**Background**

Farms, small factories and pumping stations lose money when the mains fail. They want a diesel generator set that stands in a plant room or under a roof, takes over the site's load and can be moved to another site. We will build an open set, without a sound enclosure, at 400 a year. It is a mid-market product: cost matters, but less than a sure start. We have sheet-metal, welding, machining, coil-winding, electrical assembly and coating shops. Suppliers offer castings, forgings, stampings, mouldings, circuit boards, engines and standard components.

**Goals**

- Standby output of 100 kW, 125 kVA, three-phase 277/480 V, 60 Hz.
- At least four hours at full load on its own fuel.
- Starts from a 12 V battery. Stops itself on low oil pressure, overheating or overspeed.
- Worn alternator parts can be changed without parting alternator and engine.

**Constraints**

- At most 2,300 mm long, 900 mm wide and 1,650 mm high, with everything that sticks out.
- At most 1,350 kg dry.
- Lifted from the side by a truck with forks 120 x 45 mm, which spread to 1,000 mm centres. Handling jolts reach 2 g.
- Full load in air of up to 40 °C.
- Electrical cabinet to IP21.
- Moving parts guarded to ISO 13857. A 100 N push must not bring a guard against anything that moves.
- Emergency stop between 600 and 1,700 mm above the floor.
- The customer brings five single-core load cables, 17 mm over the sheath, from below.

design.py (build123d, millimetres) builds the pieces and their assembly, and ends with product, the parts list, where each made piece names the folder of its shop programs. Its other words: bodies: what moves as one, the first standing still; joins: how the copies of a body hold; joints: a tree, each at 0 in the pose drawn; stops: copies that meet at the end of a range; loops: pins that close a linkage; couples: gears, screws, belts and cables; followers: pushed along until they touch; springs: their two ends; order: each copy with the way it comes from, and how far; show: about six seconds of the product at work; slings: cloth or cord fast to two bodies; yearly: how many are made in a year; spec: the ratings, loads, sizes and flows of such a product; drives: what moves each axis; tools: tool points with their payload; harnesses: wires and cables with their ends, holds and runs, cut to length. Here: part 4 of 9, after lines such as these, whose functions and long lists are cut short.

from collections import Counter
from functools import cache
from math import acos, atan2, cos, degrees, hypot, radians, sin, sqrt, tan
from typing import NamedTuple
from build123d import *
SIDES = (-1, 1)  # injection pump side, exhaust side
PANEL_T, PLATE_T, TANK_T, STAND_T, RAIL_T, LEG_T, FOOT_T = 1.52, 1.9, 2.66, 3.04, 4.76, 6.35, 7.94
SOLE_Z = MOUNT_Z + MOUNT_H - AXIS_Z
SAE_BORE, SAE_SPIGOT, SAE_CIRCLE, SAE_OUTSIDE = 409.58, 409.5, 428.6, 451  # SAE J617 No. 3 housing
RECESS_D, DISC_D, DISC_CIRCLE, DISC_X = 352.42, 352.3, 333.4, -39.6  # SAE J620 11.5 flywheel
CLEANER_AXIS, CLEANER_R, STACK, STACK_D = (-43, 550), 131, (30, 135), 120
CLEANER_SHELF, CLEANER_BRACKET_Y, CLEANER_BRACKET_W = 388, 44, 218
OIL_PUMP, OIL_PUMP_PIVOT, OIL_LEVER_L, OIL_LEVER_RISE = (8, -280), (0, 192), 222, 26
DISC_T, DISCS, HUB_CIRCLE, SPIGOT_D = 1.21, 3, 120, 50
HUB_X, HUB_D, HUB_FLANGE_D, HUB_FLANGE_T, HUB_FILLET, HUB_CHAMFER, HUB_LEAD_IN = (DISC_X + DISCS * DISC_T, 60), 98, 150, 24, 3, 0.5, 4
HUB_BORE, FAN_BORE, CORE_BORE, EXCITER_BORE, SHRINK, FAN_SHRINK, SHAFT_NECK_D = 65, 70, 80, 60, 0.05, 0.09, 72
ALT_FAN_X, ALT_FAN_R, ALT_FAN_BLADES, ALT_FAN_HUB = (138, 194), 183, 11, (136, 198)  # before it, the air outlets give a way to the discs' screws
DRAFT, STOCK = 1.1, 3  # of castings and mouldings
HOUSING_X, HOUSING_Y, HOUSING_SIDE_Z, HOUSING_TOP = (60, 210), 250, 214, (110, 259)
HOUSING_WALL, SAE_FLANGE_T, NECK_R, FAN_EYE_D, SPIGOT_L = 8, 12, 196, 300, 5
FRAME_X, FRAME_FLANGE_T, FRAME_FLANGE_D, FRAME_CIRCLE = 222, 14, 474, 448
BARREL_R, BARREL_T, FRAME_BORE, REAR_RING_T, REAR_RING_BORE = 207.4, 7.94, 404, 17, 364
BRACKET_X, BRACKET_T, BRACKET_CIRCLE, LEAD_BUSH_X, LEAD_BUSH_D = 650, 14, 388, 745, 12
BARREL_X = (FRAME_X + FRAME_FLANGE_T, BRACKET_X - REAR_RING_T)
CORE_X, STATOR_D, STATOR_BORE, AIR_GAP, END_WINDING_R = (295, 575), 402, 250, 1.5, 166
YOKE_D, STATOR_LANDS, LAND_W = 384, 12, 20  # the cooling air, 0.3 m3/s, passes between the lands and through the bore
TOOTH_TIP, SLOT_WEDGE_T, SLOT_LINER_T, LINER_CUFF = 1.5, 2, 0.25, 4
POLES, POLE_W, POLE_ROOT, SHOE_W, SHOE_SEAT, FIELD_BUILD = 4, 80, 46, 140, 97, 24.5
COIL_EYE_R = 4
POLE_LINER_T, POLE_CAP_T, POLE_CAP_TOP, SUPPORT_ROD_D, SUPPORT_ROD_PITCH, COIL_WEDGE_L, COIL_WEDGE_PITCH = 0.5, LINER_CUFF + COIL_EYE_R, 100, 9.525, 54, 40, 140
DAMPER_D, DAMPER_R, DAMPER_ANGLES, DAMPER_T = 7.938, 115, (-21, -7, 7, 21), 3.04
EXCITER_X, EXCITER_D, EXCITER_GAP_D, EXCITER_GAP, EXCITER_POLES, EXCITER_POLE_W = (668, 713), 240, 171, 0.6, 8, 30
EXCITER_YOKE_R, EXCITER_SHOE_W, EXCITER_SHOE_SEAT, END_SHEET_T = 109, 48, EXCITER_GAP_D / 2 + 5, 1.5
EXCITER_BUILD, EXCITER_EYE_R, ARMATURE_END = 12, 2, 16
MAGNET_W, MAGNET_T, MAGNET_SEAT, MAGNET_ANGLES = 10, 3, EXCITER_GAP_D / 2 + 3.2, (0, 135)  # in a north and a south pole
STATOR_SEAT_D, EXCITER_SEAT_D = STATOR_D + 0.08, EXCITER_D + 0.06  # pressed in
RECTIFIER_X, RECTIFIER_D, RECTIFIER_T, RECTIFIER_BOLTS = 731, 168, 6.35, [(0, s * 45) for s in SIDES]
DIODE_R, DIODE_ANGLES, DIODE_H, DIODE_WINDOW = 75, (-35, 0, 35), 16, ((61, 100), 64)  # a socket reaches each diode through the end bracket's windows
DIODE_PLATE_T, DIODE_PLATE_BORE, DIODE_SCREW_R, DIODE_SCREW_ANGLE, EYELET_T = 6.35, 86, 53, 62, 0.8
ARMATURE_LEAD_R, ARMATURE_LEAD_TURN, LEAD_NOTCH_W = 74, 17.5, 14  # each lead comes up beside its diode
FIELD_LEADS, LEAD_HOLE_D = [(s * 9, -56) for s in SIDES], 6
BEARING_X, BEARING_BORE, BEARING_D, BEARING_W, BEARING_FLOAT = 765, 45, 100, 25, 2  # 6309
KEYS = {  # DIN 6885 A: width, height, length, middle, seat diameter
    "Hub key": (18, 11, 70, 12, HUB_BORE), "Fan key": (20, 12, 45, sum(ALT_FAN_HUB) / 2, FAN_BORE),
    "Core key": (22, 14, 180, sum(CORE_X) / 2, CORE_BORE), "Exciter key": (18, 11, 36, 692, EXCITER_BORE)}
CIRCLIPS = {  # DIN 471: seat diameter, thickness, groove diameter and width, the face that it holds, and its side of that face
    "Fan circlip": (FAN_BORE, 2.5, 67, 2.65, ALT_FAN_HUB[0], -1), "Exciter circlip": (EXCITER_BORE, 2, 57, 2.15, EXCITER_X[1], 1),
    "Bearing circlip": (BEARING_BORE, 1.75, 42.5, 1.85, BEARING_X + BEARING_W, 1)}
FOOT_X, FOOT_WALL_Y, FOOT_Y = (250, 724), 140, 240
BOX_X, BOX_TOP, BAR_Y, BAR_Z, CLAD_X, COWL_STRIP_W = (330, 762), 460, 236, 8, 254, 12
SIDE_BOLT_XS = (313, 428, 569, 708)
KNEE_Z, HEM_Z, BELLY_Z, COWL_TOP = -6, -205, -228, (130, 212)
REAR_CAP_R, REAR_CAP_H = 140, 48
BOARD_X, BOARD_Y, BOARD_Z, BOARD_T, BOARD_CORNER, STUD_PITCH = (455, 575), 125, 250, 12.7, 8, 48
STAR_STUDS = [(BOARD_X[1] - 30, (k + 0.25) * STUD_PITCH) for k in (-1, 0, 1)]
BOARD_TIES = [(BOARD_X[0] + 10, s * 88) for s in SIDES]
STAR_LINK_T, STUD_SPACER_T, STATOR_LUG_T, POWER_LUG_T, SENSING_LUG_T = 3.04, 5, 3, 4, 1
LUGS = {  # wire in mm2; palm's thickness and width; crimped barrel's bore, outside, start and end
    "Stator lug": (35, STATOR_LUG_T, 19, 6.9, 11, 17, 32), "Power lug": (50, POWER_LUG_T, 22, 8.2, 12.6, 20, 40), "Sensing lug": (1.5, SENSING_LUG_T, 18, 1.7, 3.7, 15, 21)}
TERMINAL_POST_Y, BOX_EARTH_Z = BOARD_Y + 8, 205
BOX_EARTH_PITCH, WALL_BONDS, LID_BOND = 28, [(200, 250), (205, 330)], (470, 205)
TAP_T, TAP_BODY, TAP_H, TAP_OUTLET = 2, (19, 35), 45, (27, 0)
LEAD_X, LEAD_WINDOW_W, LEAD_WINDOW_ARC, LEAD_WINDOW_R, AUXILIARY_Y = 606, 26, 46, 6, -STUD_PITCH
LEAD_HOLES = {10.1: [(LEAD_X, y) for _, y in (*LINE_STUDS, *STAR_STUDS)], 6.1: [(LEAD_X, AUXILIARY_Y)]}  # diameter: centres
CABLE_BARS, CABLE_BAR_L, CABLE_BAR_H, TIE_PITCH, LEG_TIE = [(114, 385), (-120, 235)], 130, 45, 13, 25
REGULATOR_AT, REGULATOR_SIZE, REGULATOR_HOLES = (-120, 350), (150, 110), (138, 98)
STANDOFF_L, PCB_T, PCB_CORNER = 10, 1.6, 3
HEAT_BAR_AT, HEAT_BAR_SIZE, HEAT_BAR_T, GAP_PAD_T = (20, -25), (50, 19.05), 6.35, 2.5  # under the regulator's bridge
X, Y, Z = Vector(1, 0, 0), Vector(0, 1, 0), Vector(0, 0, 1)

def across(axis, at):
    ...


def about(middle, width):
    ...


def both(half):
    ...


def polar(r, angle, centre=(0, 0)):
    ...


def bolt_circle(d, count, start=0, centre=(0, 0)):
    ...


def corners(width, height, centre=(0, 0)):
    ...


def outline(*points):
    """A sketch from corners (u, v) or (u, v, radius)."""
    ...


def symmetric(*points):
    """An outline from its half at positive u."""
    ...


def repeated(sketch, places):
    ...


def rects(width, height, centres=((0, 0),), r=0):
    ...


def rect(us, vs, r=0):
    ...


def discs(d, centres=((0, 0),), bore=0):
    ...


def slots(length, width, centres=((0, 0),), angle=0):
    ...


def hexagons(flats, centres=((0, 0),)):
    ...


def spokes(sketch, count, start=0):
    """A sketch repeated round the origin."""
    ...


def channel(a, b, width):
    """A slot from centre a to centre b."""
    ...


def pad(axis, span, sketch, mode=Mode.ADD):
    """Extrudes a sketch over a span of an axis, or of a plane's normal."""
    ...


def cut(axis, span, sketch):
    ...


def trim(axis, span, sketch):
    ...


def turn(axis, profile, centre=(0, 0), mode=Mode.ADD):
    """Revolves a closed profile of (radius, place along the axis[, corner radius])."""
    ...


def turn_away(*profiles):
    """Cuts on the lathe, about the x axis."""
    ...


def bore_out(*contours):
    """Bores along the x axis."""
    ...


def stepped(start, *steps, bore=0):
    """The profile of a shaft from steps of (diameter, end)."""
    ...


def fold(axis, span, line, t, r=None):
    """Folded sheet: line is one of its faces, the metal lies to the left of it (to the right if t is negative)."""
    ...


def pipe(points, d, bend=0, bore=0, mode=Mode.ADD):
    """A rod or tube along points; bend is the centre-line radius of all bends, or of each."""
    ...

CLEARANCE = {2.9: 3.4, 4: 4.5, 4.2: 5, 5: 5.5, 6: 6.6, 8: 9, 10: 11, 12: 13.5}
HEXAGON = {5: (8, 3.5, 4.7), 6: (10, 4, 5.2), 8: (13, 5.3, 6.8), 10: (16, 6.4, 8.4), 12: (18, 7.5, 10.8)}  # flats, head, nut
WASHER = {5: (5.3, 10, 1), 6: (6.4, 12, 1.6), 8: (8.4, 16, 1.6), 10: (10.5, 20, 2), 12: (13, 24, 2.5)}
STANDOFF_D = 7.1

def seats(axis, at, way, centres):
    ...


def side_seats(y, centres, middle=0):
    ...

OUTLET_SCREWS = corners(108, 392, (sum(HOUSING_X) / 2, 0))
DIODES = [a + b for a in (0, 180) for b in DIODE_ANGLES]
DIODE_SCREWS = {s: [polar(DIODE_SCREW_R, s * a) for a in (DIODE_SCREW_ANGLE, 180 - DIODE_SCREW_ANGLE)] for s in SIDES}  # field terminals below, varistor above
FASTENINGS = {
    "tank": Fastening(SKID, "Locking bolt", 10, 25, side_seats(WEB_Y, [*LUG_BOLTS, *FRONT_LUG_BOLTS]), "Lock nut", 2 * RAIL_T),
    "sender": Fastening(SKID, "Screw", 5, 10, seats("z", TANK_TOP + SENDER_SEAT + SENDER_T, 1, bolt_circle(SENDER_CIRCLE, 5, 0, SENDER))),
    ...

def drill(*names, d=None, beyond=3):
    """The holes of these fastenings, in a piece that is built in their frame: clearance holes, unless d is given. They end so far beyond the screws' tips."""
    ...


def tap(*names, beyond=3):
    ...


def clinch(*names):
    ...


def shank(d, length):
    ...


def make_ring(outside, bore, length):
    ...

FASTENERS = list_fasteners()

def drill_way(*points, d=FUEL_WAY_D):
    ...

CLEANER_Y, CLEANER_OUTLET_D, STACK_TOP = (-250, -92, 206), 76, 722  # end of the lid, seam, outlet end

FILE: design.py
def make_air_cleaner():
    r, (_, seam, end) = CLEANER_R, CLEANER_Y
    outlet = CLEANER_OUTLET_D / 2
    with BuildPart() as p:
        turn("y", [(0, seam), (r + 12, seam), (r + 12, seam + 14), (r, seam + 22), (r, end, 10), (outlet, end), (outlet, end + 50), (0, end + 50)], CLEANER_AXIS)
        pad("z", (CLEANER_AXIS[1], STACK_TOP), discs(STACK_D, [STACK]))
        turn("y", stepped(seam, (2 * r - 7, end - 8), (2 * outlet - 7, end + 50)), CLEANER_AXIS, Mode.SUBTRACT)
        cut("z", (CLEANER_AXIS[1] + 4, STACK_TOP), discs(STACK_D - 7, [STACK]))
    return p.part


def make_cleaner_lid():
    r, (end, seam, _) = CLEANER_R, CLEANER_Y
    centre, step = Pos(*CLEANER_AXIS), end + 78
    with BuildPart() as ribs:
        turn("y", [(110, end + 6), (112, end + 3), (r + 2, end + 25, 10), (r + 4, step - 2), (r + 6, step + 2), (r + 7, seam - 14), (110, seam - 14)], CLEANER_AXIS)
        trim("y", (end, seam), centre * spokes(rect((100, r + 10), both(1.5)), 24, 7.5))
    with BuildPart() as p:
        turn("y", [(0, end + 3), (48, end + 3), (51, end), (108, end, 6), (r, end + 26, 10), (r + 2, step), (r + 4, step + 4), (r + 5, seam - 18), (r + 12, seam - 14),
                   (r + 12, seam), (0, seam)], CLEANER_AXIS)
        add(ribs.part)
        # Latches between their cheeks
        pad("y", (seam - 66, seam), centre * spokes(rect((r, r + 17), both(11), 3), 3, -22))
        for s in SIDES:
            pad("y", (seam - 76, seam - 24), centre * spokes(rect((r, r + 21), about(s * 15, 5), 2), 3, -22))
        cut("y", (end, end + 1), centre * rects(50, 18, [(4, -80)], 3))
        turn("y", stepped(end + 7, (200, end + 34), (2 * r - 7, seam)), CLEANER_AXIS, Mode.SUBTRACT)
    return p.part


ELEMENT_D, ELEMENT_BORE, ELEMENT_SEAL_T = 190, 110, 6
ELEMENT_Y = (CLEANER_Y[0] + 7 + ELEMENT_SEAL_T, CLEANER_Y[2] - 8 - ELEMENT_SEAL_T)


def make_filter_element():
    with BuildPart() as p:
        pad("y", ELEMENT_Y, discs(ELEMENT_D, [CLEANER_AXIS], bore=ELEMENT_BORE))
    return p.part


def make_cleaner_band():
    x, z = CLEANER_AXIS
    with BuildPart() as p:
        pad("y", both(40), discs(2 * CLEANER_R + 5, [CLEANER_AXIS]))
        pad("y", both(40), rect((x - 56, x + 76), (CLEANER_SHELF, CLEANER_SHELF + 56), 4))
        cut("y", both(40), rect((x - 28, x + 46), (CLEANER_SHELF + 4, CLEANER_SHELF + 26), 3))
        pad("x", about(x + 20, 70), discs(10, [(s * 22, z + CLEANER_R + 4) for s in SIDES]))  # toggles
        cut("y", both(40), discs(2 * CLEANER_R, [CLEANER_AXIS]))
        tap("cleaner band")
    return p.part


def make_rain_cap():
    r, neck = 127, STACK_D / 2
    with BuildPart() as p:
        turn("z", [(r, 22), (r, 58, 8), (70, 84, 200), (0, 90), (0, 87), (69, 81, 200), (r - 3, 56, 6), (r - 3, 22)])
        pad("z", (-24, 6), discs(STACK_D + 6, bore=STACK_D))
        pad("z", (0, 81), spokes(rect((neck - 3, neck + 2.5), both(2)), 30))
    return p.part


def make_oil_pump():
    x, y = OIL_PUMP
    with BuildPart() as p:
        turn("z", [(0, -12), (11, -12), (11, 46), (22, 46), (22, 115), (25, 115), (25, 126), (23.5, 128), (26, 130), (27, 150), (28, 166), (28, 252, 27), (0, 252)], OIL_PUMP)
        pad("z", (150, 166), Pos(*OIL_PUMP) * Rot(0, 0, 30) * hexagons(57))  # union nut
        turn("x", stepped(x, (16, x - 112), (22, x - 130)), (y, 214))  # spout with its cap
        turn("x", stepped(x, (18, x - 36), (8, x - 72)), (y, 6))
        turn("y", stepped(y, (24, y - 33), (10, y - 39), (18, y - 45)), OIL_PUMP_PIVOT)
        pad("y", (-242, -236), rect((-68, x + 10), (74, 146), 8))
        pad("y", (y, -240), rect(about(x, 20), (120, 146)))
        pipe([(x - 122, y, 206), (x - 112, y - 4, 170), (x - 62, y - 4, 166), (x - 24, y, 196)], 3, 24)  # the cap's keeper
        turn("z", stepped(0, (12, 52), (38, 232)), OIL_PUMP, Mode.SUBTRACT)
        drill_way((x, y, 6), (x - 72, y, 6))
        drill_way((x, y, 214), (x - 126, y, 214), d=12)
        drill("oil pump")
    return p.part


def make_oil_pump_sleeve():
    return make_ring(48, 44, 44)


def make_oil_pump_lever():
    with BuildPart() as p:
        pad("y", both(2.5), slots(OIL_LEVER_L + 10, 10, [polar(OIL_LEVER_L / 2, OIL_LEVER_RISE)], OIL_LEVER_RISE))
        pad("y", both(2.5), discs(24))
        cut("y", both(2.5), discs(10.2))
    return p.part


# ---------------------------------------------------------------- Alternator rotor

def keyway_top(key):
    return KEYS[key][4] / 2 + 0.4 * KEYS[key][1] + 0.3


def keyed_bore(key, stock=0):
    """A hub's bore with its DIN 6885 keyway, toward +z."""
    with BuildSketch() as s:
        Circle(KEYS[key][4] / 2 - stock)
        Rectangle(KEYS[key][0], keyway_top(key), align=(Align.CENTER, Align.MIN))
    return s.sketch


def key_floor(key):
    return KEYS[key][4] / 2 - 0.6 * KEYS[key][1]


def make_key(key):
    width, height, length, _, _ = KEYS[key]
    with BuildPart() as p:
        pad("z", (0, height), slots(length, width))
    return p.part


SHAFT_X = (DISC_X - RAIL_T, BEARING_X + BEARING_W + 7)
SHAFT_SEATS = {  # diameter, the end from which its piece goes on, and its shoulder
    "hub": (HUB_BORE + SHRINK, HUB_X[0] + 0.5, HUB_X[1]), "fan": (FAN_BORE + FAN_SHRINK, ALT_FAN_HUB[0] - 10, ALT_FAN_HUB[1]),
    "core": (CORE_BORE + SHRINK, CORE_X[1] + 3, CORE_X[0]), "exciter": (EXCITER_BORE + SHRINK, RECTIFIER_X + RECTIFIER_T + 3, EXCITER_X[0]),
    "bearing": (BEARING_BORE + 0.012, SHAFT_X[1], BEARING_X)}


def shaft_contour(stock=0):
    """Each seat has a lead-in and a relief at its shoulder; stock is left on it for grinding."""
    def seat(name):
        d, start, shoulder = SHAFT_SEATS[name]
        r, way = d / 2, 1 if shoulder > start else -1
        return [(r - 0.6, start), (r + stock, start + way * (2.4 + 4 * stock)), (r + stock, shoulder - way * (3.5 + 2 * stock)),
                (r - 0.6, shoulder - way * 2.3), (r - 0.6, shoulder, 0.6)][::way]

    def land(d, start, end):
        return [(d / 2, start), (d / 2, end, 0.4)]

    spigot = SPIGOT_D / 2 - 0.1
    return [(spigot - 1, SHAFT_X[0]), (spigot, SHAFT_X[0] + 1), (spigot, SHAFT_SEATS["hub"][1], 0.4), *seat("hub"),
            *land(FAN_BORE - 2, HUB_X[1], SHAFT_SEATS["fan"][1]), *seat("fan"),
            (43, ALT_FAN_HUB[1]), (44, ALT_FAN_HUB[1] + 1), (44, CORE_X[0] - 1), (43, CORE_X[0]), *seat("core"),
            *land(SHAFT_NECK_D, EXCITER_X[0], SHAFT_SEATS["core"][1])[::-1], *seat("exciter"),
            *land(55, BEARING_X, SHAFT_SEATS["exciter"][1])[::-1], *seat("bearing")]


def circlip_groove(name):
    d, _, groove_d, width, face, side = CIRCLIPS[name]
    return [(groove_d / 2, face), (d, face), (d, face + side * width), (groove_d / 2, face + side * width)]


def make_rotor_shaft():
    with BuildPart() as p:
        turn("x", [(0, SHAFT_X[0]), *shaft_contour(), (0, SHAFT_X[1])])
        turn_away(*map(circlip_groove, CIRCLIPS))
        for key, (width, _, length, x, d) in KEYS.items():
            cut("z", (key_floor(key), d), slots(length, width, [(x, 0)]))
    return p.part


def make_circlip(name):
    d, t, groove_d, _, face, side = CIRCLIPS[name]
    span, eyes = (face, face + side * t), [(s * 6, groove_d / 2 + 3) for s in SIDES]
    with BuildPart() as p:
        pad("x", span, discs(groove_d + 0.15 * d, [(0, -0.025 * d)]))
        pad("x", span, discs(7.5, eyes))
        cut("x", span, discs(groove_d))
        cut("x", span, discs(3, eyes))
        cut("x", span, rect(both(2.5), (0, d)))
    return p.part


def make_drive_hub():
    (front, rear), back, c = HUB_X, HUB_X[0] + HUB_FLANGE_T, HUB_CHAMFER
    bore, boss, flange = HUB_BORE / 2, HUB_D / 2, HUB_FLANGE_D / 2
    with BuildPart() as p:
        turn("x", [(bore, front + c), (bore + c, front), (flange - c, front), (flange, front + c), (flange, back - c), (flange - c, back), (boss, back, HUB_FILLET),
                   (boss, rear - c), (boss - c, rear), (bore + c, rear), (bore, rear - HUB_LEAD_IN)])
        cut("x", HUB_X, keyed_bore("Hub key"))
        tap("hub")
    return p.part


def make_drive_disc():  # SAE J620 11.5
    with BuildPart() as p:
        pad("x", (0, DISC_T), discs(DISC_D, bore=SPIGOT_D))
        cut("x", (0, DISC_T), discs(CLEARANCE[10], bolt_circle(DISC_CIRCLE, 8, 22.5)))
        cut("x", (0, DISC_T), discs(CLEARANCE[12], bolt_circle(HUB_CIRCLE, 8, 22.5)))
    return p.part

def make_disc_clamp_ring():
    with BuildPart() as p:
        pad("x", (DISC_X - RAIL_T, DISC_X), discs(HUB_FLANGE_D, bore=SPIGOT_D + 1))
        drill("hub")
    return p.part


def alternator_fan_casting():
    (back, tip), (nose, shoulder) = ALT_FAN_X, ALT_FAN_HUB
    face, eye = back + 7, FAN_BORE / 2 - STOCK
    with BuildPart() as blade:
        pad("z", both(4), outline((back + 5, 78), (tip, 128, 8), (tip, ALT_FAN_R - 9, 5), (back + 5, ALT_FAN_R - 6)))
        trim("y", (0, ALT_FAN_R), outline((back + 5, -4), (tip, -2), (tip, 2), (back + 5, 4)))
    with BuildPart() as p:
        turn("x", [(eye - 1.5, nose - STOCK), (50, nose - STOCK), (55, back), (ALT_FAN_R, back), (ALT_FAN_R - 0.3, face, 2),
                   (53, face, 8), (51, shoulder + STOCK), (eye, shoulder + STOCK), (eye - 2, back)])
        with Locations(*[Rot(360 * k / ALT_FAN_BLADES, 0, 0) for k in range(ALT_FAN_BLADES)]):
            add(blade.part)
        fillet(p.edges().filter_by(GeomType.LINE).filter_by_position(Axis.X, face - 0.1, face + 0.1), 3)
    return p.part


def alternator_fan_cut():
    (nose, shoulder), r = ALT_FAN_HUB, FAN_BORE / 2
    return [(0, nose - 5), (58, nose - 5), (58, nose), (r, nose), (r, shoulder - 2), (r + 0.6, shoulder), (58, shoulder), (58, shoulder + 5), (0, shoulder + 5)]


def make_alternator_fan():
    with BuildPart() as p:
        add(alternator_fan_casting())
        turn_away(alternator_fan_cut())
        cut("x", ALT_FAN_HUB, keyed_bore("Fan key"))
    return p.part


DAMPER_HOLES = [polar(DAMPER_R, 360 * k / POLES + a) for k in range(POLES) for a in DAMPER_ANGLES]
SUPPORT_RODS = [(y, POLE_CAP_TOP + SUPPORT_ROD_D / 2) for y in about(0, SUPPORT_ROD_PITCH)]
CORE_MIDDLE, POLE_L = sum(CORE_X) / 2, CORE_X[1] - CORE_X[0] + 2 * DAMPER_T
DAMPER_L = POLE_L + 4
COIL_EYE = (POLE_L + 2 * POLE_CAP_T, POLE_W + 2 * POLE_LINER_T)
COIL_L, COIL_W = (size + 2 * FIELD_BUILD for size in COIL_EYE)
COIL_Z = (POLE_ROOT + POLE_LINER_T, SHOE_SEAT - POLE_LINER_T)


def rotor_lamination(play):
    r = STATOR_BORE / 2 - AIR_GAP
    with BuildSketch() as s:
        add(spokes(rect((0, r), both(POLE_W / 2)), POLES))
        add(spokes(rect((SHOE_SEAT, r), both(SHOE_W / 2)), POLES))
        Rectangle(2 * POLE_ROOT, 2 * POLE_ROOT)
        Circle(r, mode=Mode.INTERSECT)
        add(discs(DAMPER_D + play, DAMPER_HOLES), mode=Mode.SUBTRACT)
        add(spokes(discs(SUPPORT_ROD_D + play, SUPPORT_RODS), POLES), mode=Mode.SUBTRACT)
    return s.sketch


def make_rotor_core(stock=0):
    with BuildPart() as p:
        pad("x", CORE_X, rotor_lamination(0.15))
        cut("x", CORE_X, keyed_bore("Core key", stock))
    return p.part


def make_damper_plate():
    with BuildPart() as p:
        pad("x", (0, DAMPER_T), rotor_lamination(0.2))
        cut("x", (0, DAMPER_T), discs(CORE_BORE + 20))
    return p.part


def make_rod(d, length):
    with BuildPart() as p:
        pad("x", both(length / 2), discs(d))
    return p.part


def make_damper_bar():
    return make_rod(DAMPER_D, DAMPER_L)


def make_support_rod():  # carries the coil's ends against their own pull
    return make_rod(SUPPORT_ROD_D, COIL_L)


def make_pole_liner():  # its cuffs stand out beyond the shoe and both damper plates
    flank = POLE_W / 2
    with BuildPart() as p:
        fold("x", both(POLE_L / 2 + LINER_CUFF), [(SHOE_W / 2 + LINER_CUFF, SHOE_SEAT), (flank, SHOE_SEAT), (flank, POLE_ROOT), (POLE_ROOT - 0.5, POLE_ROOT)], POLE_LINER_T, POLE_LINER_T)
    return p.part


def make_pole_cap():  # it sits between the liners' cuffs
    (low, high), half, reach = COIL_Z, POLE_W / 2, POLE_CAP_T + FIELD_BUILD
    with BuildPart() as p:
        pad("z", (low, POLE_CAP_TOP), outline((0, -half), (POLE_CAP_T, 0.4 - half, COIL_EYE_R), (POLE_CAP_T, half - 0.4, COIL_EYE_R), (0, half)))
        pad("z", (high, POLE_CAP_TOP), outline((0, -half), (reach, 0.7 - half, 6), (reach, half - 0.7, 6), (0, half)))
        trim("y", both(COIL_W), outline((0, low), (reach, low + 0.6), (reach, POLE_CAP_TOP - 0.6), (0, POLE_CAP_TOP)))
        draft(p.faces().filter_by(Plane.XY), Plane.YZ, DRAFT)
    return p.part


def make_field_coil():
    low, high = COIL_Z
    with BuildPart() as p:
        pad("z", COIL_Z, rects(COIL_L, COIL_W, r=FIELD_BUILD + COIL_EYE_R))
        cut("z", COIL_Z, rects(*COIL_EYE, r=COIL_EYE_R))
        chamfer([edge for face in p.faces().filter_by(Plane.XY) for edge in face.inner_wires()[0].edges()], POLE_LINER_T)
        trim("x", both(COIL_L), symmetric((low - 3, low), (high - 3, high)))
    return p.part


def coil_wedge_section():
    """Outline and air way of the wedge between two coils; its shoulders hook under the lined pole shoes."""
    side, tip, seat, wall = COIL_W / 2 + POLE_LINER_T, SHOE_W / 2 + 1, COIL_Z[1], 3
    outside, inside = [(side, side + 5, 1), (side, seat, 0.5), (tip, seat, 1)], [(side + wall, side + 6.5, 1), (side + wall, seat - 1.5, 1.5)]
    return [[*half, *[(z, y, r) for y, z, r in reversed(half)]] for half in (outside, inside)]


def make_coil_wedge():
    outside, inside = coil_wedge_section()
    with BuildPart() as p:
        pad("x", both(COIL_WEDGE_L / 2), outline(*outside))
        cut("x", both(COIL_WEDGE_L / 2), outline(*inside))
    return p.part


def make_wedge_liner():  # between a wedge and both its coils
    side = COIL_W / 2
    with BuildPart() as p:
        fold("x", both(COIL_WEDGE_L / 2 + LINER_CUFF), [(side, COIL_Z[1]), (side, side), (COIL_Z[1], side)], POLE_LINER_T)
    return p.part


class Slotting(NamedTuple):
    """The half-closed slots of a core, drawn for the one on +z. way: 1 if they run outward from the air gap."""
    count: int
    width: float
    depth: float
    opening: float
    gap_r: float
    way: int
    xs: tuple

    def level(self, depth):
        return self.gap_r + self.way * depth

    def span(self, beyond):
        return self.xs[0] - beyond, self.xs[1] + beyond


STATOR_SLOTS = Slotting(48, 9.5, 32, 3.2, STATOR_BORE / 2, 1, CORE_X)
EXCITER_SLOTS = Slotting(24, 7.5, 20, 2.5, EXCITER_GAP_D / 2 - EXCITER_GAP, -1, EXCITER_X)


def cut_slots(s):
    cut("x", s.xs, spokes(rect(both(s.width / 2), (s.level(TOOTH_TIP), s.level(s.depth))), s.count))
    cut("x", s.xs, spokes(rect(both(s.opening / 2), (s.level(-1), s.level(TOOTH_TIP + 1))), s.count))


def slot_conductors(s):
    half, top, floor = s.width / 2 - SLOT_LINER_T, TOOTH_TIP + SLOT_WEDGE_T, s.depth - SLOT_LINER_T
    return spokes(symmetric((half, s.level(top)), (half, s.level(floor - 0.5)), (half - 0.5, s.level(floor))), s.count)


def make_slot_liner(s):
    half, top, floor = s.way * s.width / 2, s.level(TOOTH_TIP), s.level(s.depth)
    with BuildPart() as p:
        fold("x", s.span(LINER_CUFF), [(half, top), (half, floor), (-half, floor), (-half, top)], SLOT_LINER_T, 0.5)
    return p.part


def make_slot_wedge(s):
    with BuildPart() as p:
        pad("x", s.span(LINER_CUFF), rect(both(s.width / 2 - SLOT_LINER_T), (s.level(TOOTH_TIP), s.level(TOOTH_TIP + SLOT_WEDGE_T))))
    return p.part


def make_exciter_rotor_core(stock=0):
    with BuildPart() as p:
        pad("x", EXCITER_X, discs(2 * EXCITER_SLOTS.gap_r))
        cut_slots(EXCITER_SLOTS)
        cut("x", EXCITER_X, keyed_bore("Exciter key", stock))
        cut("x", EXCITER_X, discs(LEAD_HOLE_D + 1, FIELD_LEADS))
        drill("rectifier")
    return p.part


def make_exciter_winding():
    inner, outer = 63, 81
    with BuildPart() as p:
        pad("x", EXCITER_SLOTS.span(LINER_CUFF + 3), slot_conductors(EXCITER_SLOTS))
        for root, tip in zip(EXCITER_SLOTS.span(LINER_CUFF + 0.5), EXCITER_SLOTS.span(ARMATURE_END)):
            turn("x", [(inner, root), (outer, root), (outer, tip, 4), (inner, tip, 4)])
    return p.part


def make_rectifier_spacer():
    return make_ring(12.7, 6.7, RECTIFIER_X - EXCITER_X[1])


RECTIFIER_BORE = EXCITER_BORE + 0.2
RECTIFIER_HOLES = {  # diameter: centres
    CLEARANCE[5]: [*DIODE_SCREWS[-1], *DIODE_SCREWS[1]], LEAD_HOLE_D: [*[polar(ARMATURE_LEAD_R, a + ARMATURE_LEAD_TURN) for a in DIODES], *FIELD_LEADS],
    CLEARANCE[6]: RECTIFIER_BOLTS, CLEARANCE[8]: [polar(DIODE_R, a) for a in DIODES]}


def make_rectifier_disc():
    with BuildPart() as p:
        pad("z", (0, RECTIFIER_T), discs(RECTIFIER_D, bore=RECTIFIER_BORE))
        for d, centres in RECTIFIER_HOLES.items():
            cut("z", (0, RECTIFIER_T), discs(d, centres))
    return p.part


def make_diode_plate():  # tapped, so that a diode is changed from its own side
    span = (0, DIODE_PLATE_T)
    with BuildPart() as p:
        pad("x", span, discs(RECTIFIER_D, bore=DIODE_PLATE_BORE))
        trim("x", span, rect((15, RECTIFIER_D), both(RECTIFIER_D)))
        fillet(p.edges().filter_by(Axis.X).group_by(Axis.Y)[0], 2)
        for a in DIODE_ANGLES:
            cut("x", span, channel(*[polar(r, a + ARMATURE_LEAD_TURN) for r in (ARMATURE_LEAD_R, RECTIFIER_D)], LEAD_NOTCH_W))
        cut("x", span, discs(6, [polar(DIODE_R, a) for a in DIODE_ANGLES]))
        cut("x", span, discs(CLEARANCE[5], [DIODE_SCREWS[s][0] for s in SIDES]))
    return p.part


def make_diode():  # DO-5 case
    with BuildPart() as p:
        pad("z", (0, 3.5), hexagons(17))
        turn("z", stepped(-11, (6, 0), (13, 9), (3.5, DIODE_H)))
    return p.part


def make_varistor():
    disc_z, lift = 68, DIODE_PLATE_T
    with BuildPart() as p:
        turn("z", [(0, 0), (11, 0, 2), (11, 7, 2), (0, 7)], (0, disc_z))
        for y, z in DIODE_SCREWS[1]:
            pad("z", (lift, lift + EYELET_T), slots(hypot(y, z - disc_z), 2, [(y / 2, (z + disc_z) / 2)], degrees(atan2(z - disc_z, y))))
        pad("z", (lift, lift + EYELET_T), discs(10, DIODE_SCREWS[1]))
        cut("z", (lift, lift + EYELET_T), discs(WASHER[5][0], DIODE_SCREWS[1]))
    return p.part


def make_bearing_inner_ring():
    return make_ring(62.6, BEARING_BORE, BEARING_W)


def make_bearing_outer_ring():
    return make_ring(BEARING_D, 62.8, BEARING_W)


# ---------------------------------------------------------------- Alternator frame and stator

def drafted_plan(xs, reach):
    """A plan between two faces across x, which lean in from the parting at y = 0."""
    (front, rear), lean = xs, reach * tan(radians(DRAFT))
    return outline((front, 0), (front + lean, -reach), (rear - lean, -reach), (rear, 0), (rear - lean, reach), (front + lean, reach))


def fan_chamber(inset):
    (top_y, top_z), (front, rear) = HOUSING_TOP, HOUSING_X
    quarter = [(0, top_z + top_y * tan(radians(DRAFT)) - inset, 0), (top_y, top_z - inset, 30), (HOUSING_Y - inset, HOUSING_SIDE_Z - 0.75 * inset, 7)]
    with BuildPart() as p:
        pad("x", (front - 1, rear + 1), outline(*quarter, *[(y, -z, r) for y, z, r in reversed(quarter)]))
        trim("z", both(2 * top_z), drafted_plan((front + inset, rear - inset), HOUSING_Y + 1))
        fillet([edge for face in p.faces() if abs(face.normal_at().X) > 0.9 for edge in face.edges() if edge.center().Y > 1], 4)
        mirror(about=Plane.XZ)
    return p.part


def outlet_window(grow=0):
    return rects(106 + 2 * grow, 2 * (HOUSING_SIDE_Z - 28 + grow), [(sum(HOUSING_X) / 2, 0)], 8)


def round_edges(part, xs, *radii):
    """The edges between two places on the x axis that run round it at these radii."""
    return [edge for edge in part.edges() for r in radii if all(xs[0] < (edge @ u).X < xs[1] and abs(hypot((edge @ u).Y, (edge @ u).Z) - r) < 0.01 for u in (0, 0.3, 1))]


def fan_housing_casting():
    (front, rear), wall = HOUSING_X, HOUSING_WALL
    seat_r, throat_r, stock = FRAME_FLANGE_D / 2 + 4, NECK_R - wall, STOCK + 4
    with BuildPart() as rings:
        for d, xs in ((SAE_OUTSIDE + 2 * STOCK, (-stock, SAE_FLANGE_T + stock)), (SAE_SPIGOT + 2 * STOCK, (1.5 - SPIGOT_L - stock, SAE_FLANGE_T)),
                      (2 * seat_r, (rear - 2 * wall, FRAME_X + stock)), (FRAME_BORE + 2 * STOCK, (rear, FRAME_X + SPIGOT_L + stock - 1.5))):
            with BuildPart():
                pad("x", (xs[0] - 1, xs[1] + 1), discs(d))
                trim("z", both(d), drafted_plan(xs, HOUSING_Y))
    with BuildPart() as p:
        add(rings.part)
        pad("x", (0, front + wall), discs(2 * NECK_R))
        cut("x", (front + wall, BARREL_X[0]), discs(2 * throat_r))
        add(fan_chamber(0))
        fillet(round_edges(p.part, (SAE_FLANGE_T, rear + 1), NECK_R, seat_r, throat_r), 4)
        fillet(round_edges(p.part, (-stock - 0.1, FRAME_X + stock + 0.1), SAE_SPIGOT / 2 + STOCK, FRAME_BORE / 2 + STOCK), 3)
        add(fan_chamber(wall), mode=Mode.SUBTRACT)
        turn_away(stepped(-20, (2 * (NECK_R - wall), sum(HOUSING_X) / 2), (FAN_EYE_D, FRAME_X)))
        for s in SIDES:
            extrude(across("y", s * HOUSING_Y) * outlet_window(), 2 * wall, dir=Y * -s, taper=2, mode=Mode.SUBTRACT)
    return p.part


def spigot_cut(d, face, way, inner, outer):
    """What the lathe takes to leave a spigot with its lead-in on a face; way: where the spigot points."""
    tip, clear = face + way * SPIGOT_L, face + way * 15
    return [(inner, tip), (d / 2 - 1, tip), (d / 2, tip - way), (d / 2, face), (outer, face), (outer, clear), (inner, clear)]


def fan_housing_cuts():
    rim, clear = SAE_OUTSIDE / 2, SAE_FLANGE_T + 10
    return [spigot_cut(SAE_SPIGOT, 0, -1, NECK_R - 15, rim + 6),
            [(rim, -1), (rim, SAE_FLANGE_T), (NECK_R + 1, SAE_FLANGE_T, 4), (NECK_R + 1, clear), (rim + 6, clear), (rim + 6, -1)],
            spigot_cut(FRAME_BORE - 0.08, FRAME_X, 1, NECK_R - 15, HOUSING_Y)]


def make_fan_housing():
    """The drive-end casting: SAE 3 adaptor, fan chamber with two outlets, and the seat of the frame."""
    with BuildPart() as p:
        add(fan_housing_casting())
        turn_away(*fan_housing_cuts())
        drill("adaptor")
        tap("frame", "outlet grilles", beyond=10)
    return p.part


def make_outlet_grille():  # ISO 13857: slots under 8 need 20 to the fan, wider ones 80
    middle, columns, rows = sum(HOUSING_X) / 2, 9, 11
    with BuildPart() as p:
        pad("y", both(PANEL_T / 2), rects(126, 410, [(middle, 0)], 6))
        cut("y", both(PANEL_T), rects(7.5, 31, [(middle + 12.5 * (i - columns // 2), 34.5 * (k - rows // 2)) for i in range(columns) for k in range(rows)]))
        cut("y", both(PANEL_T), discs(CLEARANCE[5], OUTLET_SCREWS))
    return p.part


def register(d, face, way, depth):
    """The bore that takes a spigot, with its lead-in."""
    return [(d / 2, face - way * depth), (d / 2, face - way * 0.5), (d / 2 + 0.5, face)][::way]


def make_frame_flange():
    with BuildPart() as p:
        pad("x", (FRAME_X, BARREL_X[0]), discs(FRAME_FLANGE_D))
        bore_out(register(FRAME_BORE, FRAME_X, -1, FRAME_FLANGE_T))
        drill("frame")
    return p.part


def lead_window(radii, grow=0):
    """The shape of the opening for the stator's leads, between two radii."""
    arc = LEAD_WINDOW_ARC + 2 * degrees(grow / BARREL_R)
    with BuildPart() as p:
        revolve(Rot(90 - arc / 2, 0, 0) * rect(about(LEAD_X, LEAD_WINDOW_W + 2 * grow), radii), Axis.X, arc)
        fillet(p.edges().filter_by(GeomType.LINE).filter_by(Axis.X, reverse=True), LEAD_WINDOW_R + grow)
    return p.part


def barrel_bore():
    """The stator goes in from the front, over a lead-in, to a shoulder. This seat and both registers are bored in one chucking, once the frame is welded."""
    r = STATOR_D / 2
    return [(r + 0.5, BARREL_X[0] - 2), (r + 0.5, CORE_X[0] - 3), (r, CORE_X[0]), (r, CORE_X[1])]


def make_frame_barrel():
    with BuildPart() as p:
        pad("x", BARREL_X, discs(2 * BARREL_R, bore=2 * (BARREL_R - BARREL_T)))
        bore_out(barrel_bore())
        add(lead_window((END_WINDING_R, BARREL_R + 1)), mode=Mode.SUBTRACT)
        cut("z", (0, BARREL_R), discs(SET_SCREW_D, STATOR_SCREWS))
    return p.part


def make_lead_grommet():
    inner = BARREL_R - BARREL_T
    with BuildPart() as p:
        for radii, lip in (((inner - 2.5, inner), 2), ((inner, BARREL_R), 0), ((BARREL_R, BARREL_R + 3), 8)):
            add(lead_window(radii, lip))
        trim("z", (0, BOARD_Z), rects(LEAD_WINDOW_W + 8, 2 * BARREL_R * sin(radians(LEAD_WINDOW_ARC / 2)) + 8, [(LEAD_X, 0)], LEAD_WINDOW_R + 4))
        for d, centres in LEAD_HOLES.items():
            cut("z", (0, BOARD_Z), discs(d, centres))
    return p.part


def make_frame_rear_ring():
    with BuildPart() as p:
        pad("x", (BARREL_X[1], BRACKET_X), discs(2 * BARREL_R))
        bore_out(register(REAR_RING_BORE, BRACKET_X, 1, REAR_RING_T))
        tap("end bracket")
    return p.part


@cache
def make_near_alternator_foot():
    top = -sqrt(BARREL_R ** 2 - (FOOT_WALL_Y - FOOT_T) ** 2)
    with BuildPart() as p:
        fold("x", FOOT_X, [(-FOOT_Y, SOLE_Z), (FOOT_T - FOOT_WALL_Y, SOLE_Z), (FOOT_T - FOOT_WALL_Y, top)], FOOT_T)
        cut("y", (-FOOT_Y, 0), outline((FOOT_X[0], SOLE_Z + 20), (FOOT_X[0] + 34, SOLE_Z + 52), (FOOT_X[0] + 34, top), (FOOT_X[0], top)))
        drill("alternator mounts")
        tap("hems")
    return p.part


def make_far_alternator_foot():
    with BuildPart() as p:
        mirror(make_near_alternator_foot(), Plane.XZ)
        tap("loom clips")
    return p.part


def make_belly_plate():
    rear = BOX_X[1] - PANEL_T
    with BuildPart() as p:
        fold("y", both(FOOT_WALL_Y - FOOT_T), [(FOOT_X[0] + 40, BELLY_Z), (rear, BELLY_Z), (rear, BELLY_Z + 38)], STAND_T)
        cut("x", (rear - STAND_T, rear), discs(2 * BARREL_R + 6))
        clinch("box rear")
    return p.part


SIDE_BAR_X, SIDE_BAR_W, SIDE_BAR_H, SIDE_BAR_THREAD = (CLAD_X + 10, BOX_X[1] - 30), 28.575, 15.875, 20


def make_side_bar():
    with BuildPart() as p:
        pad("x", SIDE_BAR_X, rect((BAR_Y - SIDE_BAR_W, BAR_Y), both(SIDE_BAR_H / 2)))
        for x in SIDE_BOLT_XS:
            turn("y", [(0, BAR_Y - SIDE_BAR_THREAD - 6), *stepped(BAR_Y - SIDE_BAR_THREAD - 4, (6.8, BAR_Y - SIDE_BAR_THREAD), (8, BAR_Y))[1:]], (x, 0), Mode.SUBTRACT)
    return p.part


LIFTING_LUG_T = 12.7
LIFTING_LUG_XS = (300, BARREL_X[1] + LIFTING_LUG_T / 2)  # for a spreader, either side of the centre of mass; the rear one stands under the box's lid


def make_lifting_lug():
    with BuildPart() as p:
        pad("x", both(LIFTING_LUG_T / 2), symmetric((30, -5), (30, 82, 29)))
        cut("x", both(LIFTING_LUG_T), discs(30, [(0, 52)]))
        cut("x", both(LIFTING_LUG_T), discs(2 * BARREL_R, [(0, -BARREL_R)]))
    return p.part


def make_stator_core(stock=0):
    with BuildPart() as p:
        pad("x", CORE_X, discs(YOKE_D, bore=STATOR_BORE))
        pad("x", CORE_X, spokes(rect((YOKE_D / 2 - 5, STATOR_D), both(LAND_W / 2)), STATOR_LANDS))
        trim("x", CORE_X, discs(STATOR_SEAT_D + 2 * stock))
        cut_slots(STATOR_SLOTS)
    return p.part


def make_stator_winding():
    inner = STATOR_SLOTS.level(TOOTH_TIP + SLOT_WEDGE_T + 0.5)
    with BuildPart() as p:
        pad("x", STATOR_SLOTS.span(14), slot_conductors(STATOR_SLOTS))
        for root, tip in zip(STATOR_SLOTS.span(12), STATOR_SLOTS.span(56)):
            turn("x", [(inner, root), (END_WINDING_R, root), (END_WINDING_R, tip, 14), (inner, tip, 14)])
    return p.part


BEARING_FLOOR, BRACKET_CUP_R = BEARING_X + BEARING_W + BEARING_FLOAT, (EXCITER_D / 2 + 11, EXCITER_D / 2 + 6)
BRACKET_PARTING, BRACKET_WEB_X, BRACKET_BACK_X, BRACKET_END = BRACKET_X - STOCK, BRACKET_X + 9, BEARING_X + 10, SHAFT_X[1] + 10
LEAD_BUSH_Z = BRACKET_CUP_R[1] + 1.7
SET_SCREW_D, SET_SCREW_L = 8, 10  # two of them lock the exciter's core, and two the stator's
STATOR_SCREWS = [(x, 0) for x in about(sum(CORE_X) / 2, 160)]
STATOR_SCREW_SEATS = seats("z", STATOR_SEAT_D / 2 + SET_SCREW_L, 1, STATOR_SCREWS)
SET_SCREW_SEATS = side_seats(EXCITER_D / 2 + SET_SCREW_L, [(sum(EXCITER_X) / 2, 0)])


def end_bracket_casting():
    seat, hub, spigot = EXCITER_D / 2 - STOCK, BEARING_D / 2, REAR_RING_BORE / 2 + STOCK
    parting, front, back, end = BRACKET_PARTING, BRACKET_PARTING - SPIGOT_L, BRACKET_X + BRACKET_T + STOCK, BRACKET_END + STOCK
    nose, (window, window_w) = BEARING_X - 1 - STOCK, DIODE_WINDOW
    with BuildSketch() as inlet:
        SlotArc(Edge.make_circle(155, start_angle=-18, end_angle=18), 34)
    with BuildPart() as p:
        turn("x", [(seat, front), (spigot, front), (spigot + 2, parting, 4), (BARREL_R - 2, parting), (BARREL_R - 2.5, back), (REAR_RING_BORE / 2, back), (REAR_RING_BORE / 2 - 8, BRACKET_WEB_X),
                   (BRACKET_CUP_R[0], BRACKET_WEB_X, 5), (BRACKET_CUP_R[1], BRACKET_BACK_X, 12), (hub + 14, BRACKET_BACK_X, 5), (hub + 12, end, 5), (0, end), (0, BEARING_FLOOR - STOCK),
                   (hub - STOCK - 1, BEARING_FLOOR - STOCK, 3), (hub - STOCK, nose), (hub + 10, nose), (hub + 15, BEARING_X + 1), (seat - 4, BEARING_X + 1, 6)])
        extrude(across("x", parting) * spokes(inlet.sketch, 6), 14, both=True, taper=-2, mode=Mode.SUBTRACT)
        # Windows for air and for a socket on the diodes; they run out along the hub as flats
        extrude(across("x", nose) * spokes(rect(window, about(0, window_w), 12), 4), end - nose, dir=X, taper=-2, mode=Mode.SUBTRACT)
    return p.part


def end_bracket_bores():
    """The seats of the exciter and of the bearing (H7), each with a lead-in and a shoulder."""
    seat, hub = EXCITER_D / 2, BEARING_D / 2
    return [[(seat + 0.5, BRACKET_X - 15), (seat + 0.5, EXCITER_X[0] - 3), (seat, EXCITER_X[0]), (seat, EXCITER_X[1])],
            [(hub + 0.6, BEARING_X - 6), (hub + 0.6, BEARING_X - 1), (hub, BEARING_X + 0.5), (hub, BEARING_FLOOR),
             (hub - 14, BEARING_FLOOR), (hub - 14, SHAFT_X[1] + 3, 1), (hub - 16, SHAFT_X[1] + 3)]]


def end_bracket_cuts():
    hub, back, groove = BEARING_D / 2, BRACKET_X + BRACKET_T, about(BEARING_X + BEARING_W / 2, 4)
    return [spigot_cut(REAR_RING_BORE - 0.06, BRACKET_X, -1, EXCITER_D / 2 - 10, BARREL_R + 2),
            [(0, BEARING_X - 6), (hub + 18, BEARING_X - 6), (hub + 18, BEARING_X - 1), (0, BEARING_X - 1)],
            [(hub - 1, groove[0]), (hub + 2.5, groove[0]), (hub + 2.5, groove[1]), (hub - 1, groove[1])],  # O-ring groove
            [(REAR_RING_BORE / 2 - 10, back), (BARREL_R + 2, back), (BARREL_R + 2, back + 5), (REAR_RING_BORE / 2 - 10, back + 5)],
            [(0, BRACKET_END), (hub + 15, BRACKET_END), (hub + 15, BRACKET_END + 8), (0, BRACKET_END + 8)]]


def make_end_bracket():
    with BuildPart() as p:
        add(end_bracket_casting())
        bore_out(*end_bracket_bores())
        turn_away(*end_bracket_cuts())
        cut("z", (EXCITER_D / 2 - 12, BARREL_R), discs(LEAD_BUSH_D, [(LEAD_BUSH_X, 0)]))
        cut("y", both(BARREL_R), discs(SET_SCREW_D, [(sum(EXCITER_X) / 2, 0)]))
        drill("end bracket")
    return p.part


def make_set_screw():
    with BuildPart() as p:
        turn("z", [*shank(SET_SCREW_D, SET_SCREW_L), (0, 0)])
        with BuildSketch():
            RegularPolygon(2, 6, major_radius=False)
        extrude(amount=-4, mode=Mode.SUBTRACT)
    return p.part


def make_lead_bush():  # over its ribs
    with BuildPart() as p:
        turn("z", stepped(-12, (LEAD_BUSH_D + 0.6, 0), (LEAD_BUSH_D + 4, 3), bore=4.4))
    return p.part


def make_o_ring(bore, cord):
    with BuildPart() as p:
        Torus((bore + cord) / 2, cord / 2)
    return p.part


EXCITER_COIL_R = (EXCITER_SHOE_SEAT + SLOT_LINER_T, 105)
EXCITER_LINED_L = EXCITER_X[1] - EXCITER_X[0] + 2 * END_SHEET_T
EXCITER_EYE = (EXCITER_LINED_L + 2 * EXCITER_EYE_R, EXCITER_POLE_W + 2 * SLOT_LINER_T)


def exciter_poles(xs, d):
    """A yoke of that diameter with its poles and their shoes."""
    root = EXCITER_GAP_D / 2 - 6
    pad("x", xs, discs(d, bore=2 * EXCITER_YOKE_R))
    pad("x", xs, spokes(rect((root, EXCITER_YOKE_R + 1), both(EXCITER_POLE_W / 2)), EXCITER_POLES))
    pad("x", xs, spokes(rect((root, EXCITER_SHOE_SEAT), both(EXCITER_SHOE_W / 2)), EXCITER_POLES))


def make_exciter_stator_core(stock=0):
    with BuildPart() as p:
        exciter_poles(EXCITER_X, EXCITER_SEAT_D + 2 * stock)
        cut("x", EXCITER_X, discs(EXCITER_GAP_D))
        cut("x", EXCITER_X, repeated(rect((0, MAGNET_SEAT), both(MAGNET_W / 2 + 0.1)), [Rot(0, 0, a) for a in MAGNET_ANGLES]))
    return p.part


def make_exciter_magnet():  # the pair gives 6 % of the working flux, from which the voltage builds up
    with BuildPart() as p:
        pad("x", EXCITER_X, rect((MAGNET_SEAT - MAGNET_T, MAGNET_SEAT), both(MAGNET_W / 2)))
    return p.part


def make_exciter_end_sheet():  # keeps the wire off the ends of the poles
    with BuildPart() as p:
        exciter_poles((0, END_SHEET_T), 2 * EXCITER_YOKE_R + 8)
        cut("x", (0, END_SHEET_T), discs(EXCITER_GAP_D + 2))
    return p.part


def make_exciter_field_liner():  # lines shoes, flanks and yoke between two poles
    flank, reach = EXCITER_POLE_W / 2, EXCITER_POLE_W / 2 + EXCITER_BUILD + 1
    half = [(reach, EXCITER_SHOE_SEAT), (flank, EXCITER_SHOE_SEAT), *[(y, sqrt(EXCITER_YOKE_R ** 2 - y ** 2)) for y in (flank, reach)]]
    with BuildPart() as p:
        fold("x", both(EXCITER_LINED_L / 2), [*half, *[Vector(-y, z).rotate(Axis.Z, -360 / EXCITER_POLES) for y, z in reversed(half)]], -SLOT_LINER_T, 0.5)
    return p.part


def make_exciter_coil():
    with BuildPart() as p:
        pad("z", EXCITER_COIL_R, rects(*[size + 2 * EXCITER_BUILD for size in EXCITER_EYE], r=EXCITER_EYE_R + EXCITER_BUILD))
        cut("z", EXCITER_COIL_R, rects(*EXCITER_EYE, r=EXCITER_EYE_R))
        chamfer(p.faces().sort_by(Axis.Z)[0].inner_wires()[0].edges(), 0.5)
    return p.part


# ---------------------------------------------------------------- Terminal box and cladding

POST_TIES = [(s * 36, BOX_EARTH_Z) for s in SIDES]


def make_terminal_post():
    inner = TERMINAL_POST_Y
    with BuildPart() as p:
        fold("x", both(55), [(inner, sqrt(BARREL_R ** 2 - inner ** 2)), (inner, BOARD_Z - RAIL_T), (BOARD_Y - 30, BOARD_Z - RAIL_T)], -RAIL_T)
        cut("z", (BOARD_Z - RAIL_T, BOARD_Z), discs(CLEARANCE[8], [(s * 40, BOARD_Y - 15) for s in SIDES]))
        cut("y", (inner, inner + RAIL_T), discs(CLEARANCE[8], [(x, BOX_EARTH_Z) for x in about(0, BOX_EARTH_PITCH)]))
        cut("y", (inner, inner + RAIL_T), discs(6, [(x, z + s * 6) for x, z in POST_TIES for s in SIDES]))
    return p.part


def make_terminal_board():
    with BuildPart() as p:
        pad("z", (BOARD_Z, BOARD_Z + BOARD_T), rect(BOARD_X, both(BOARD_Y), BOARD_CORNER))
        drill("terminal board", "line studs", "star studs", "neutral stud")
        cut("z", (BOARD_Z, BOARD_Z + BOARD_T), discs(CLEARANCE[8], BOARD_TIES))
    return p.part


def make_cable_lug(name):
    _, t, width, bore, barrel, start, end = LUGS[name]
    with BuildPart() as p:
        pad("x", (width / 2, end), discs(barrel, [(0, barrel / 2 + 0.2)]))
        trim("y", both(barrel), outline((width / 2 + 2, 0), (end, 0), (end, barrel + 1), (start, barrel + 1), (width / 2 + 2, t)))
        pad("z", (0, t), discs(width))
        pad("z", (0, t), outline((0, -width / 2), (start, -0.3 * barrel), (start, 0.3 * barrel), (0, width / 2)))
        cut("z", (0, t), discs(WASHER[10][0]))
        cut("x", (start + 1, end), discs(bore, [(0, barrel / 2 + 0.2)]))
    return p.part


def make_fused_tap():  # fuses the thin sensing wires on the stud itself
    width = LUGS["Sensing lug"][2]
    with BuildPart() as p:
        pad("z", (0, TAP_T), channel((0, 0), (TAP_BODY[0], 0), width - 2))
        pad("z", (0, TAP_H), rect(TAP_BODY, both(width / 2), 3))
        cut("z", (TAP_H - 1, TAP_H), discs(4.6, [TAP_OUTLET]))
        cut("z", (0, TAP_T), discs(WASHER[10][0]))
    return p.part


class Lug(NamedTuple):
    piece: str
    copy: str
    stud: str
    place: Location


def list_lugs():
    """The lugs on the terminal board by harness and net, from the bottom of each stack."""
    lines = {f"L{k + 1}": ("line studs", k) for k in range(3)}
    stars = [("star studs", 0), ("star studs", 1), ("neutral stud", 0)]
    layers = [("stator", "Stator lug", lines | {f"N{k}": stud for k, stud in enumerate(stars, 1)}, 0), ("power", "Power lug", lines, 180), ("power", "Power lug", {"N": stars[2]}, 150),
              ("regulator taps", "Fused tap", lines, 240), ("metering taps", "Metering tap", lines, 60),
              ("regulator", "Sensing lug", {"N": stars[0]}, 180), ("metering", "Sensing lug", {"N": stars[1]}, 180)]
    found, counts, heights = {}, Counter(), dict.fromkeys(stars, STAR_LINK_T) | dict.fromkeys(lines.values(), STUD_SPACER_T)
    for harness, piece, studs, angle in layers:
        for net, (name, k) in studs.items():
            f, bolt = FASTENINGS[name], [f for f in FASTENERS if (f.fastening, f.kind) == (name, "Bolt")][k]
            counts[piece] += 1
            place = f.frame * Pos(f.seats[k].position + Z * (f.grip + HEXAGON[f.d][2] + heights[name, k])) * Rot(0, 0, angle)
            found[harness, net] = Lug(piece, f"{piece}-{counts[piece]}", bolt.copy, place)
            heights[name, k] += LUGS[piece][1] if piece in LUGS else TAP_T
    return found


TERMINAL_LUGS = list_lugs()


def make_star_link():  # it lies on the studs' first nuts, right under the lugs, so that no laminate is in the joint
    seat = BOARD_Z + BOARD_T + HEXAGON[10][2]
    with BuildPart() as p:
        pad("z", (seat, seat + STAR_LINK_T), rects(30, 2 * STUD_PITCH + 30, [STAR_STUDS[1]], 5))
        drill("star studs", "neutral stud")
    return p.part


def make_cable_bar():
    half = CABLE_BAR_L / 2
    with BuildPart() as p:
        fold("z", both(8), [(PLATE_T, -half - 20), (PLATE_T, -half), (CABLE_BAR_H, -half), (CABLE_BAR_H, half), (PLATE_T, half), (PLATE_T, half + 20)], PLATE_T)
        cut("x", (0, CABLE_BAR_H), discs(CLEARANCE[6], [(TIE_PITCH * k, 0) for k in range(-4, 5)]))  # for ties and an earth bolt
        cut("y", both(half), discs(CLEARANCE[6], [(x, 0) for x in about(LEG_TIE, TIE_PITCH)]))
    return p.part


def make_circuit_board(size, holes, hole_d):
    with BuildPart() as p:
        pad("z", (0, PCB_T), rects(*size, r=PCB_CORNER))
        cut("z", (0, PCB_T), discs(hole_d, holes))
    return p.part


def make_heat_bar():  # leads the bridge's heat into the box's wall
    with BuildPart() as p:
        pad("z", (0, HEAT_BAR_T), rects(*HEAT_BAR_SIZE))
    return p.part


def make_thermal_pad():
    with BuildPart() as p:
        pad("z", (0, GAP_PAD_T), rects(*HEAT_BAR_SIZE, r=1))
    return p.part


def make_regulator_board():
    return make_circuit_board(REGULATOR_SIZE, corners(*REGULATOR_HOLES), 4.3)


def box_wall_flanges(x, inward):
    """The side and top flanges of an end wall of the terminal box."""
    y, reach = BAR_Y + PANEL_T, x + inward * 24
    fold("z", (30, BOX_TOP - 6), [(reach, y), (x, y), (x, -y), (reach, -y)], inward * PANEL_T)
    fold("y", both(y - 6), [(reach, BOX_TOP), (x, BOX_TOP), (x, BOX_TOP - 30)], inward * PANEL_T)

def make_box_front_wall():
    x = BOX_X[0]
    with BuildPart() as p:
        box_wall_flanges(x, 1)
        cut("x", (x, x + PANEL_T), discs(2 * BARREL_R + 2))
        clinch("box sides", "box lid")
        tap("wall bonds")
        cut("x", (x, x + PANEL_T), discs(STANDOFF_D, corners(*REGULATOR_HOLES, REGULATOR_AT)))
    return p.part


def make_box_rear_wall():
    x = BOX_X[1]
    with BuildPart() as p:
        box_wall_flanges(x, -1)
        pad("x", (x - PANEL_T, x), symmetric((BAR_Y - 5, 40), (BAR_Y - 5, 26), (BAR_Y - 1, 26), (BAR_Y - 1, KNEE_Z), (FOOT_WALL_Y - 1, HEM_Z), (FOOT_WALL_Y - 1, BELLY_Z)))
        cut("x", (x - PANEL_T, x), discs(2 * REAR_CAP_R - 10))
        clinch("box sides", "box lid")
        tap("rear cap")
        drill("box rear")
    return p.part


REAR_CAP_INSIDE = [(REAR_CAP_R + 18, BOX_X[1]), (REAR_CAP_R - 2, BOX_X[1], 4 + PANEL_T), (REAR_CAP_R - 12, BOX_X[1] + REAR_CAP_H, 14), (0, BOX_X[1] + REAR_CAP_H)]
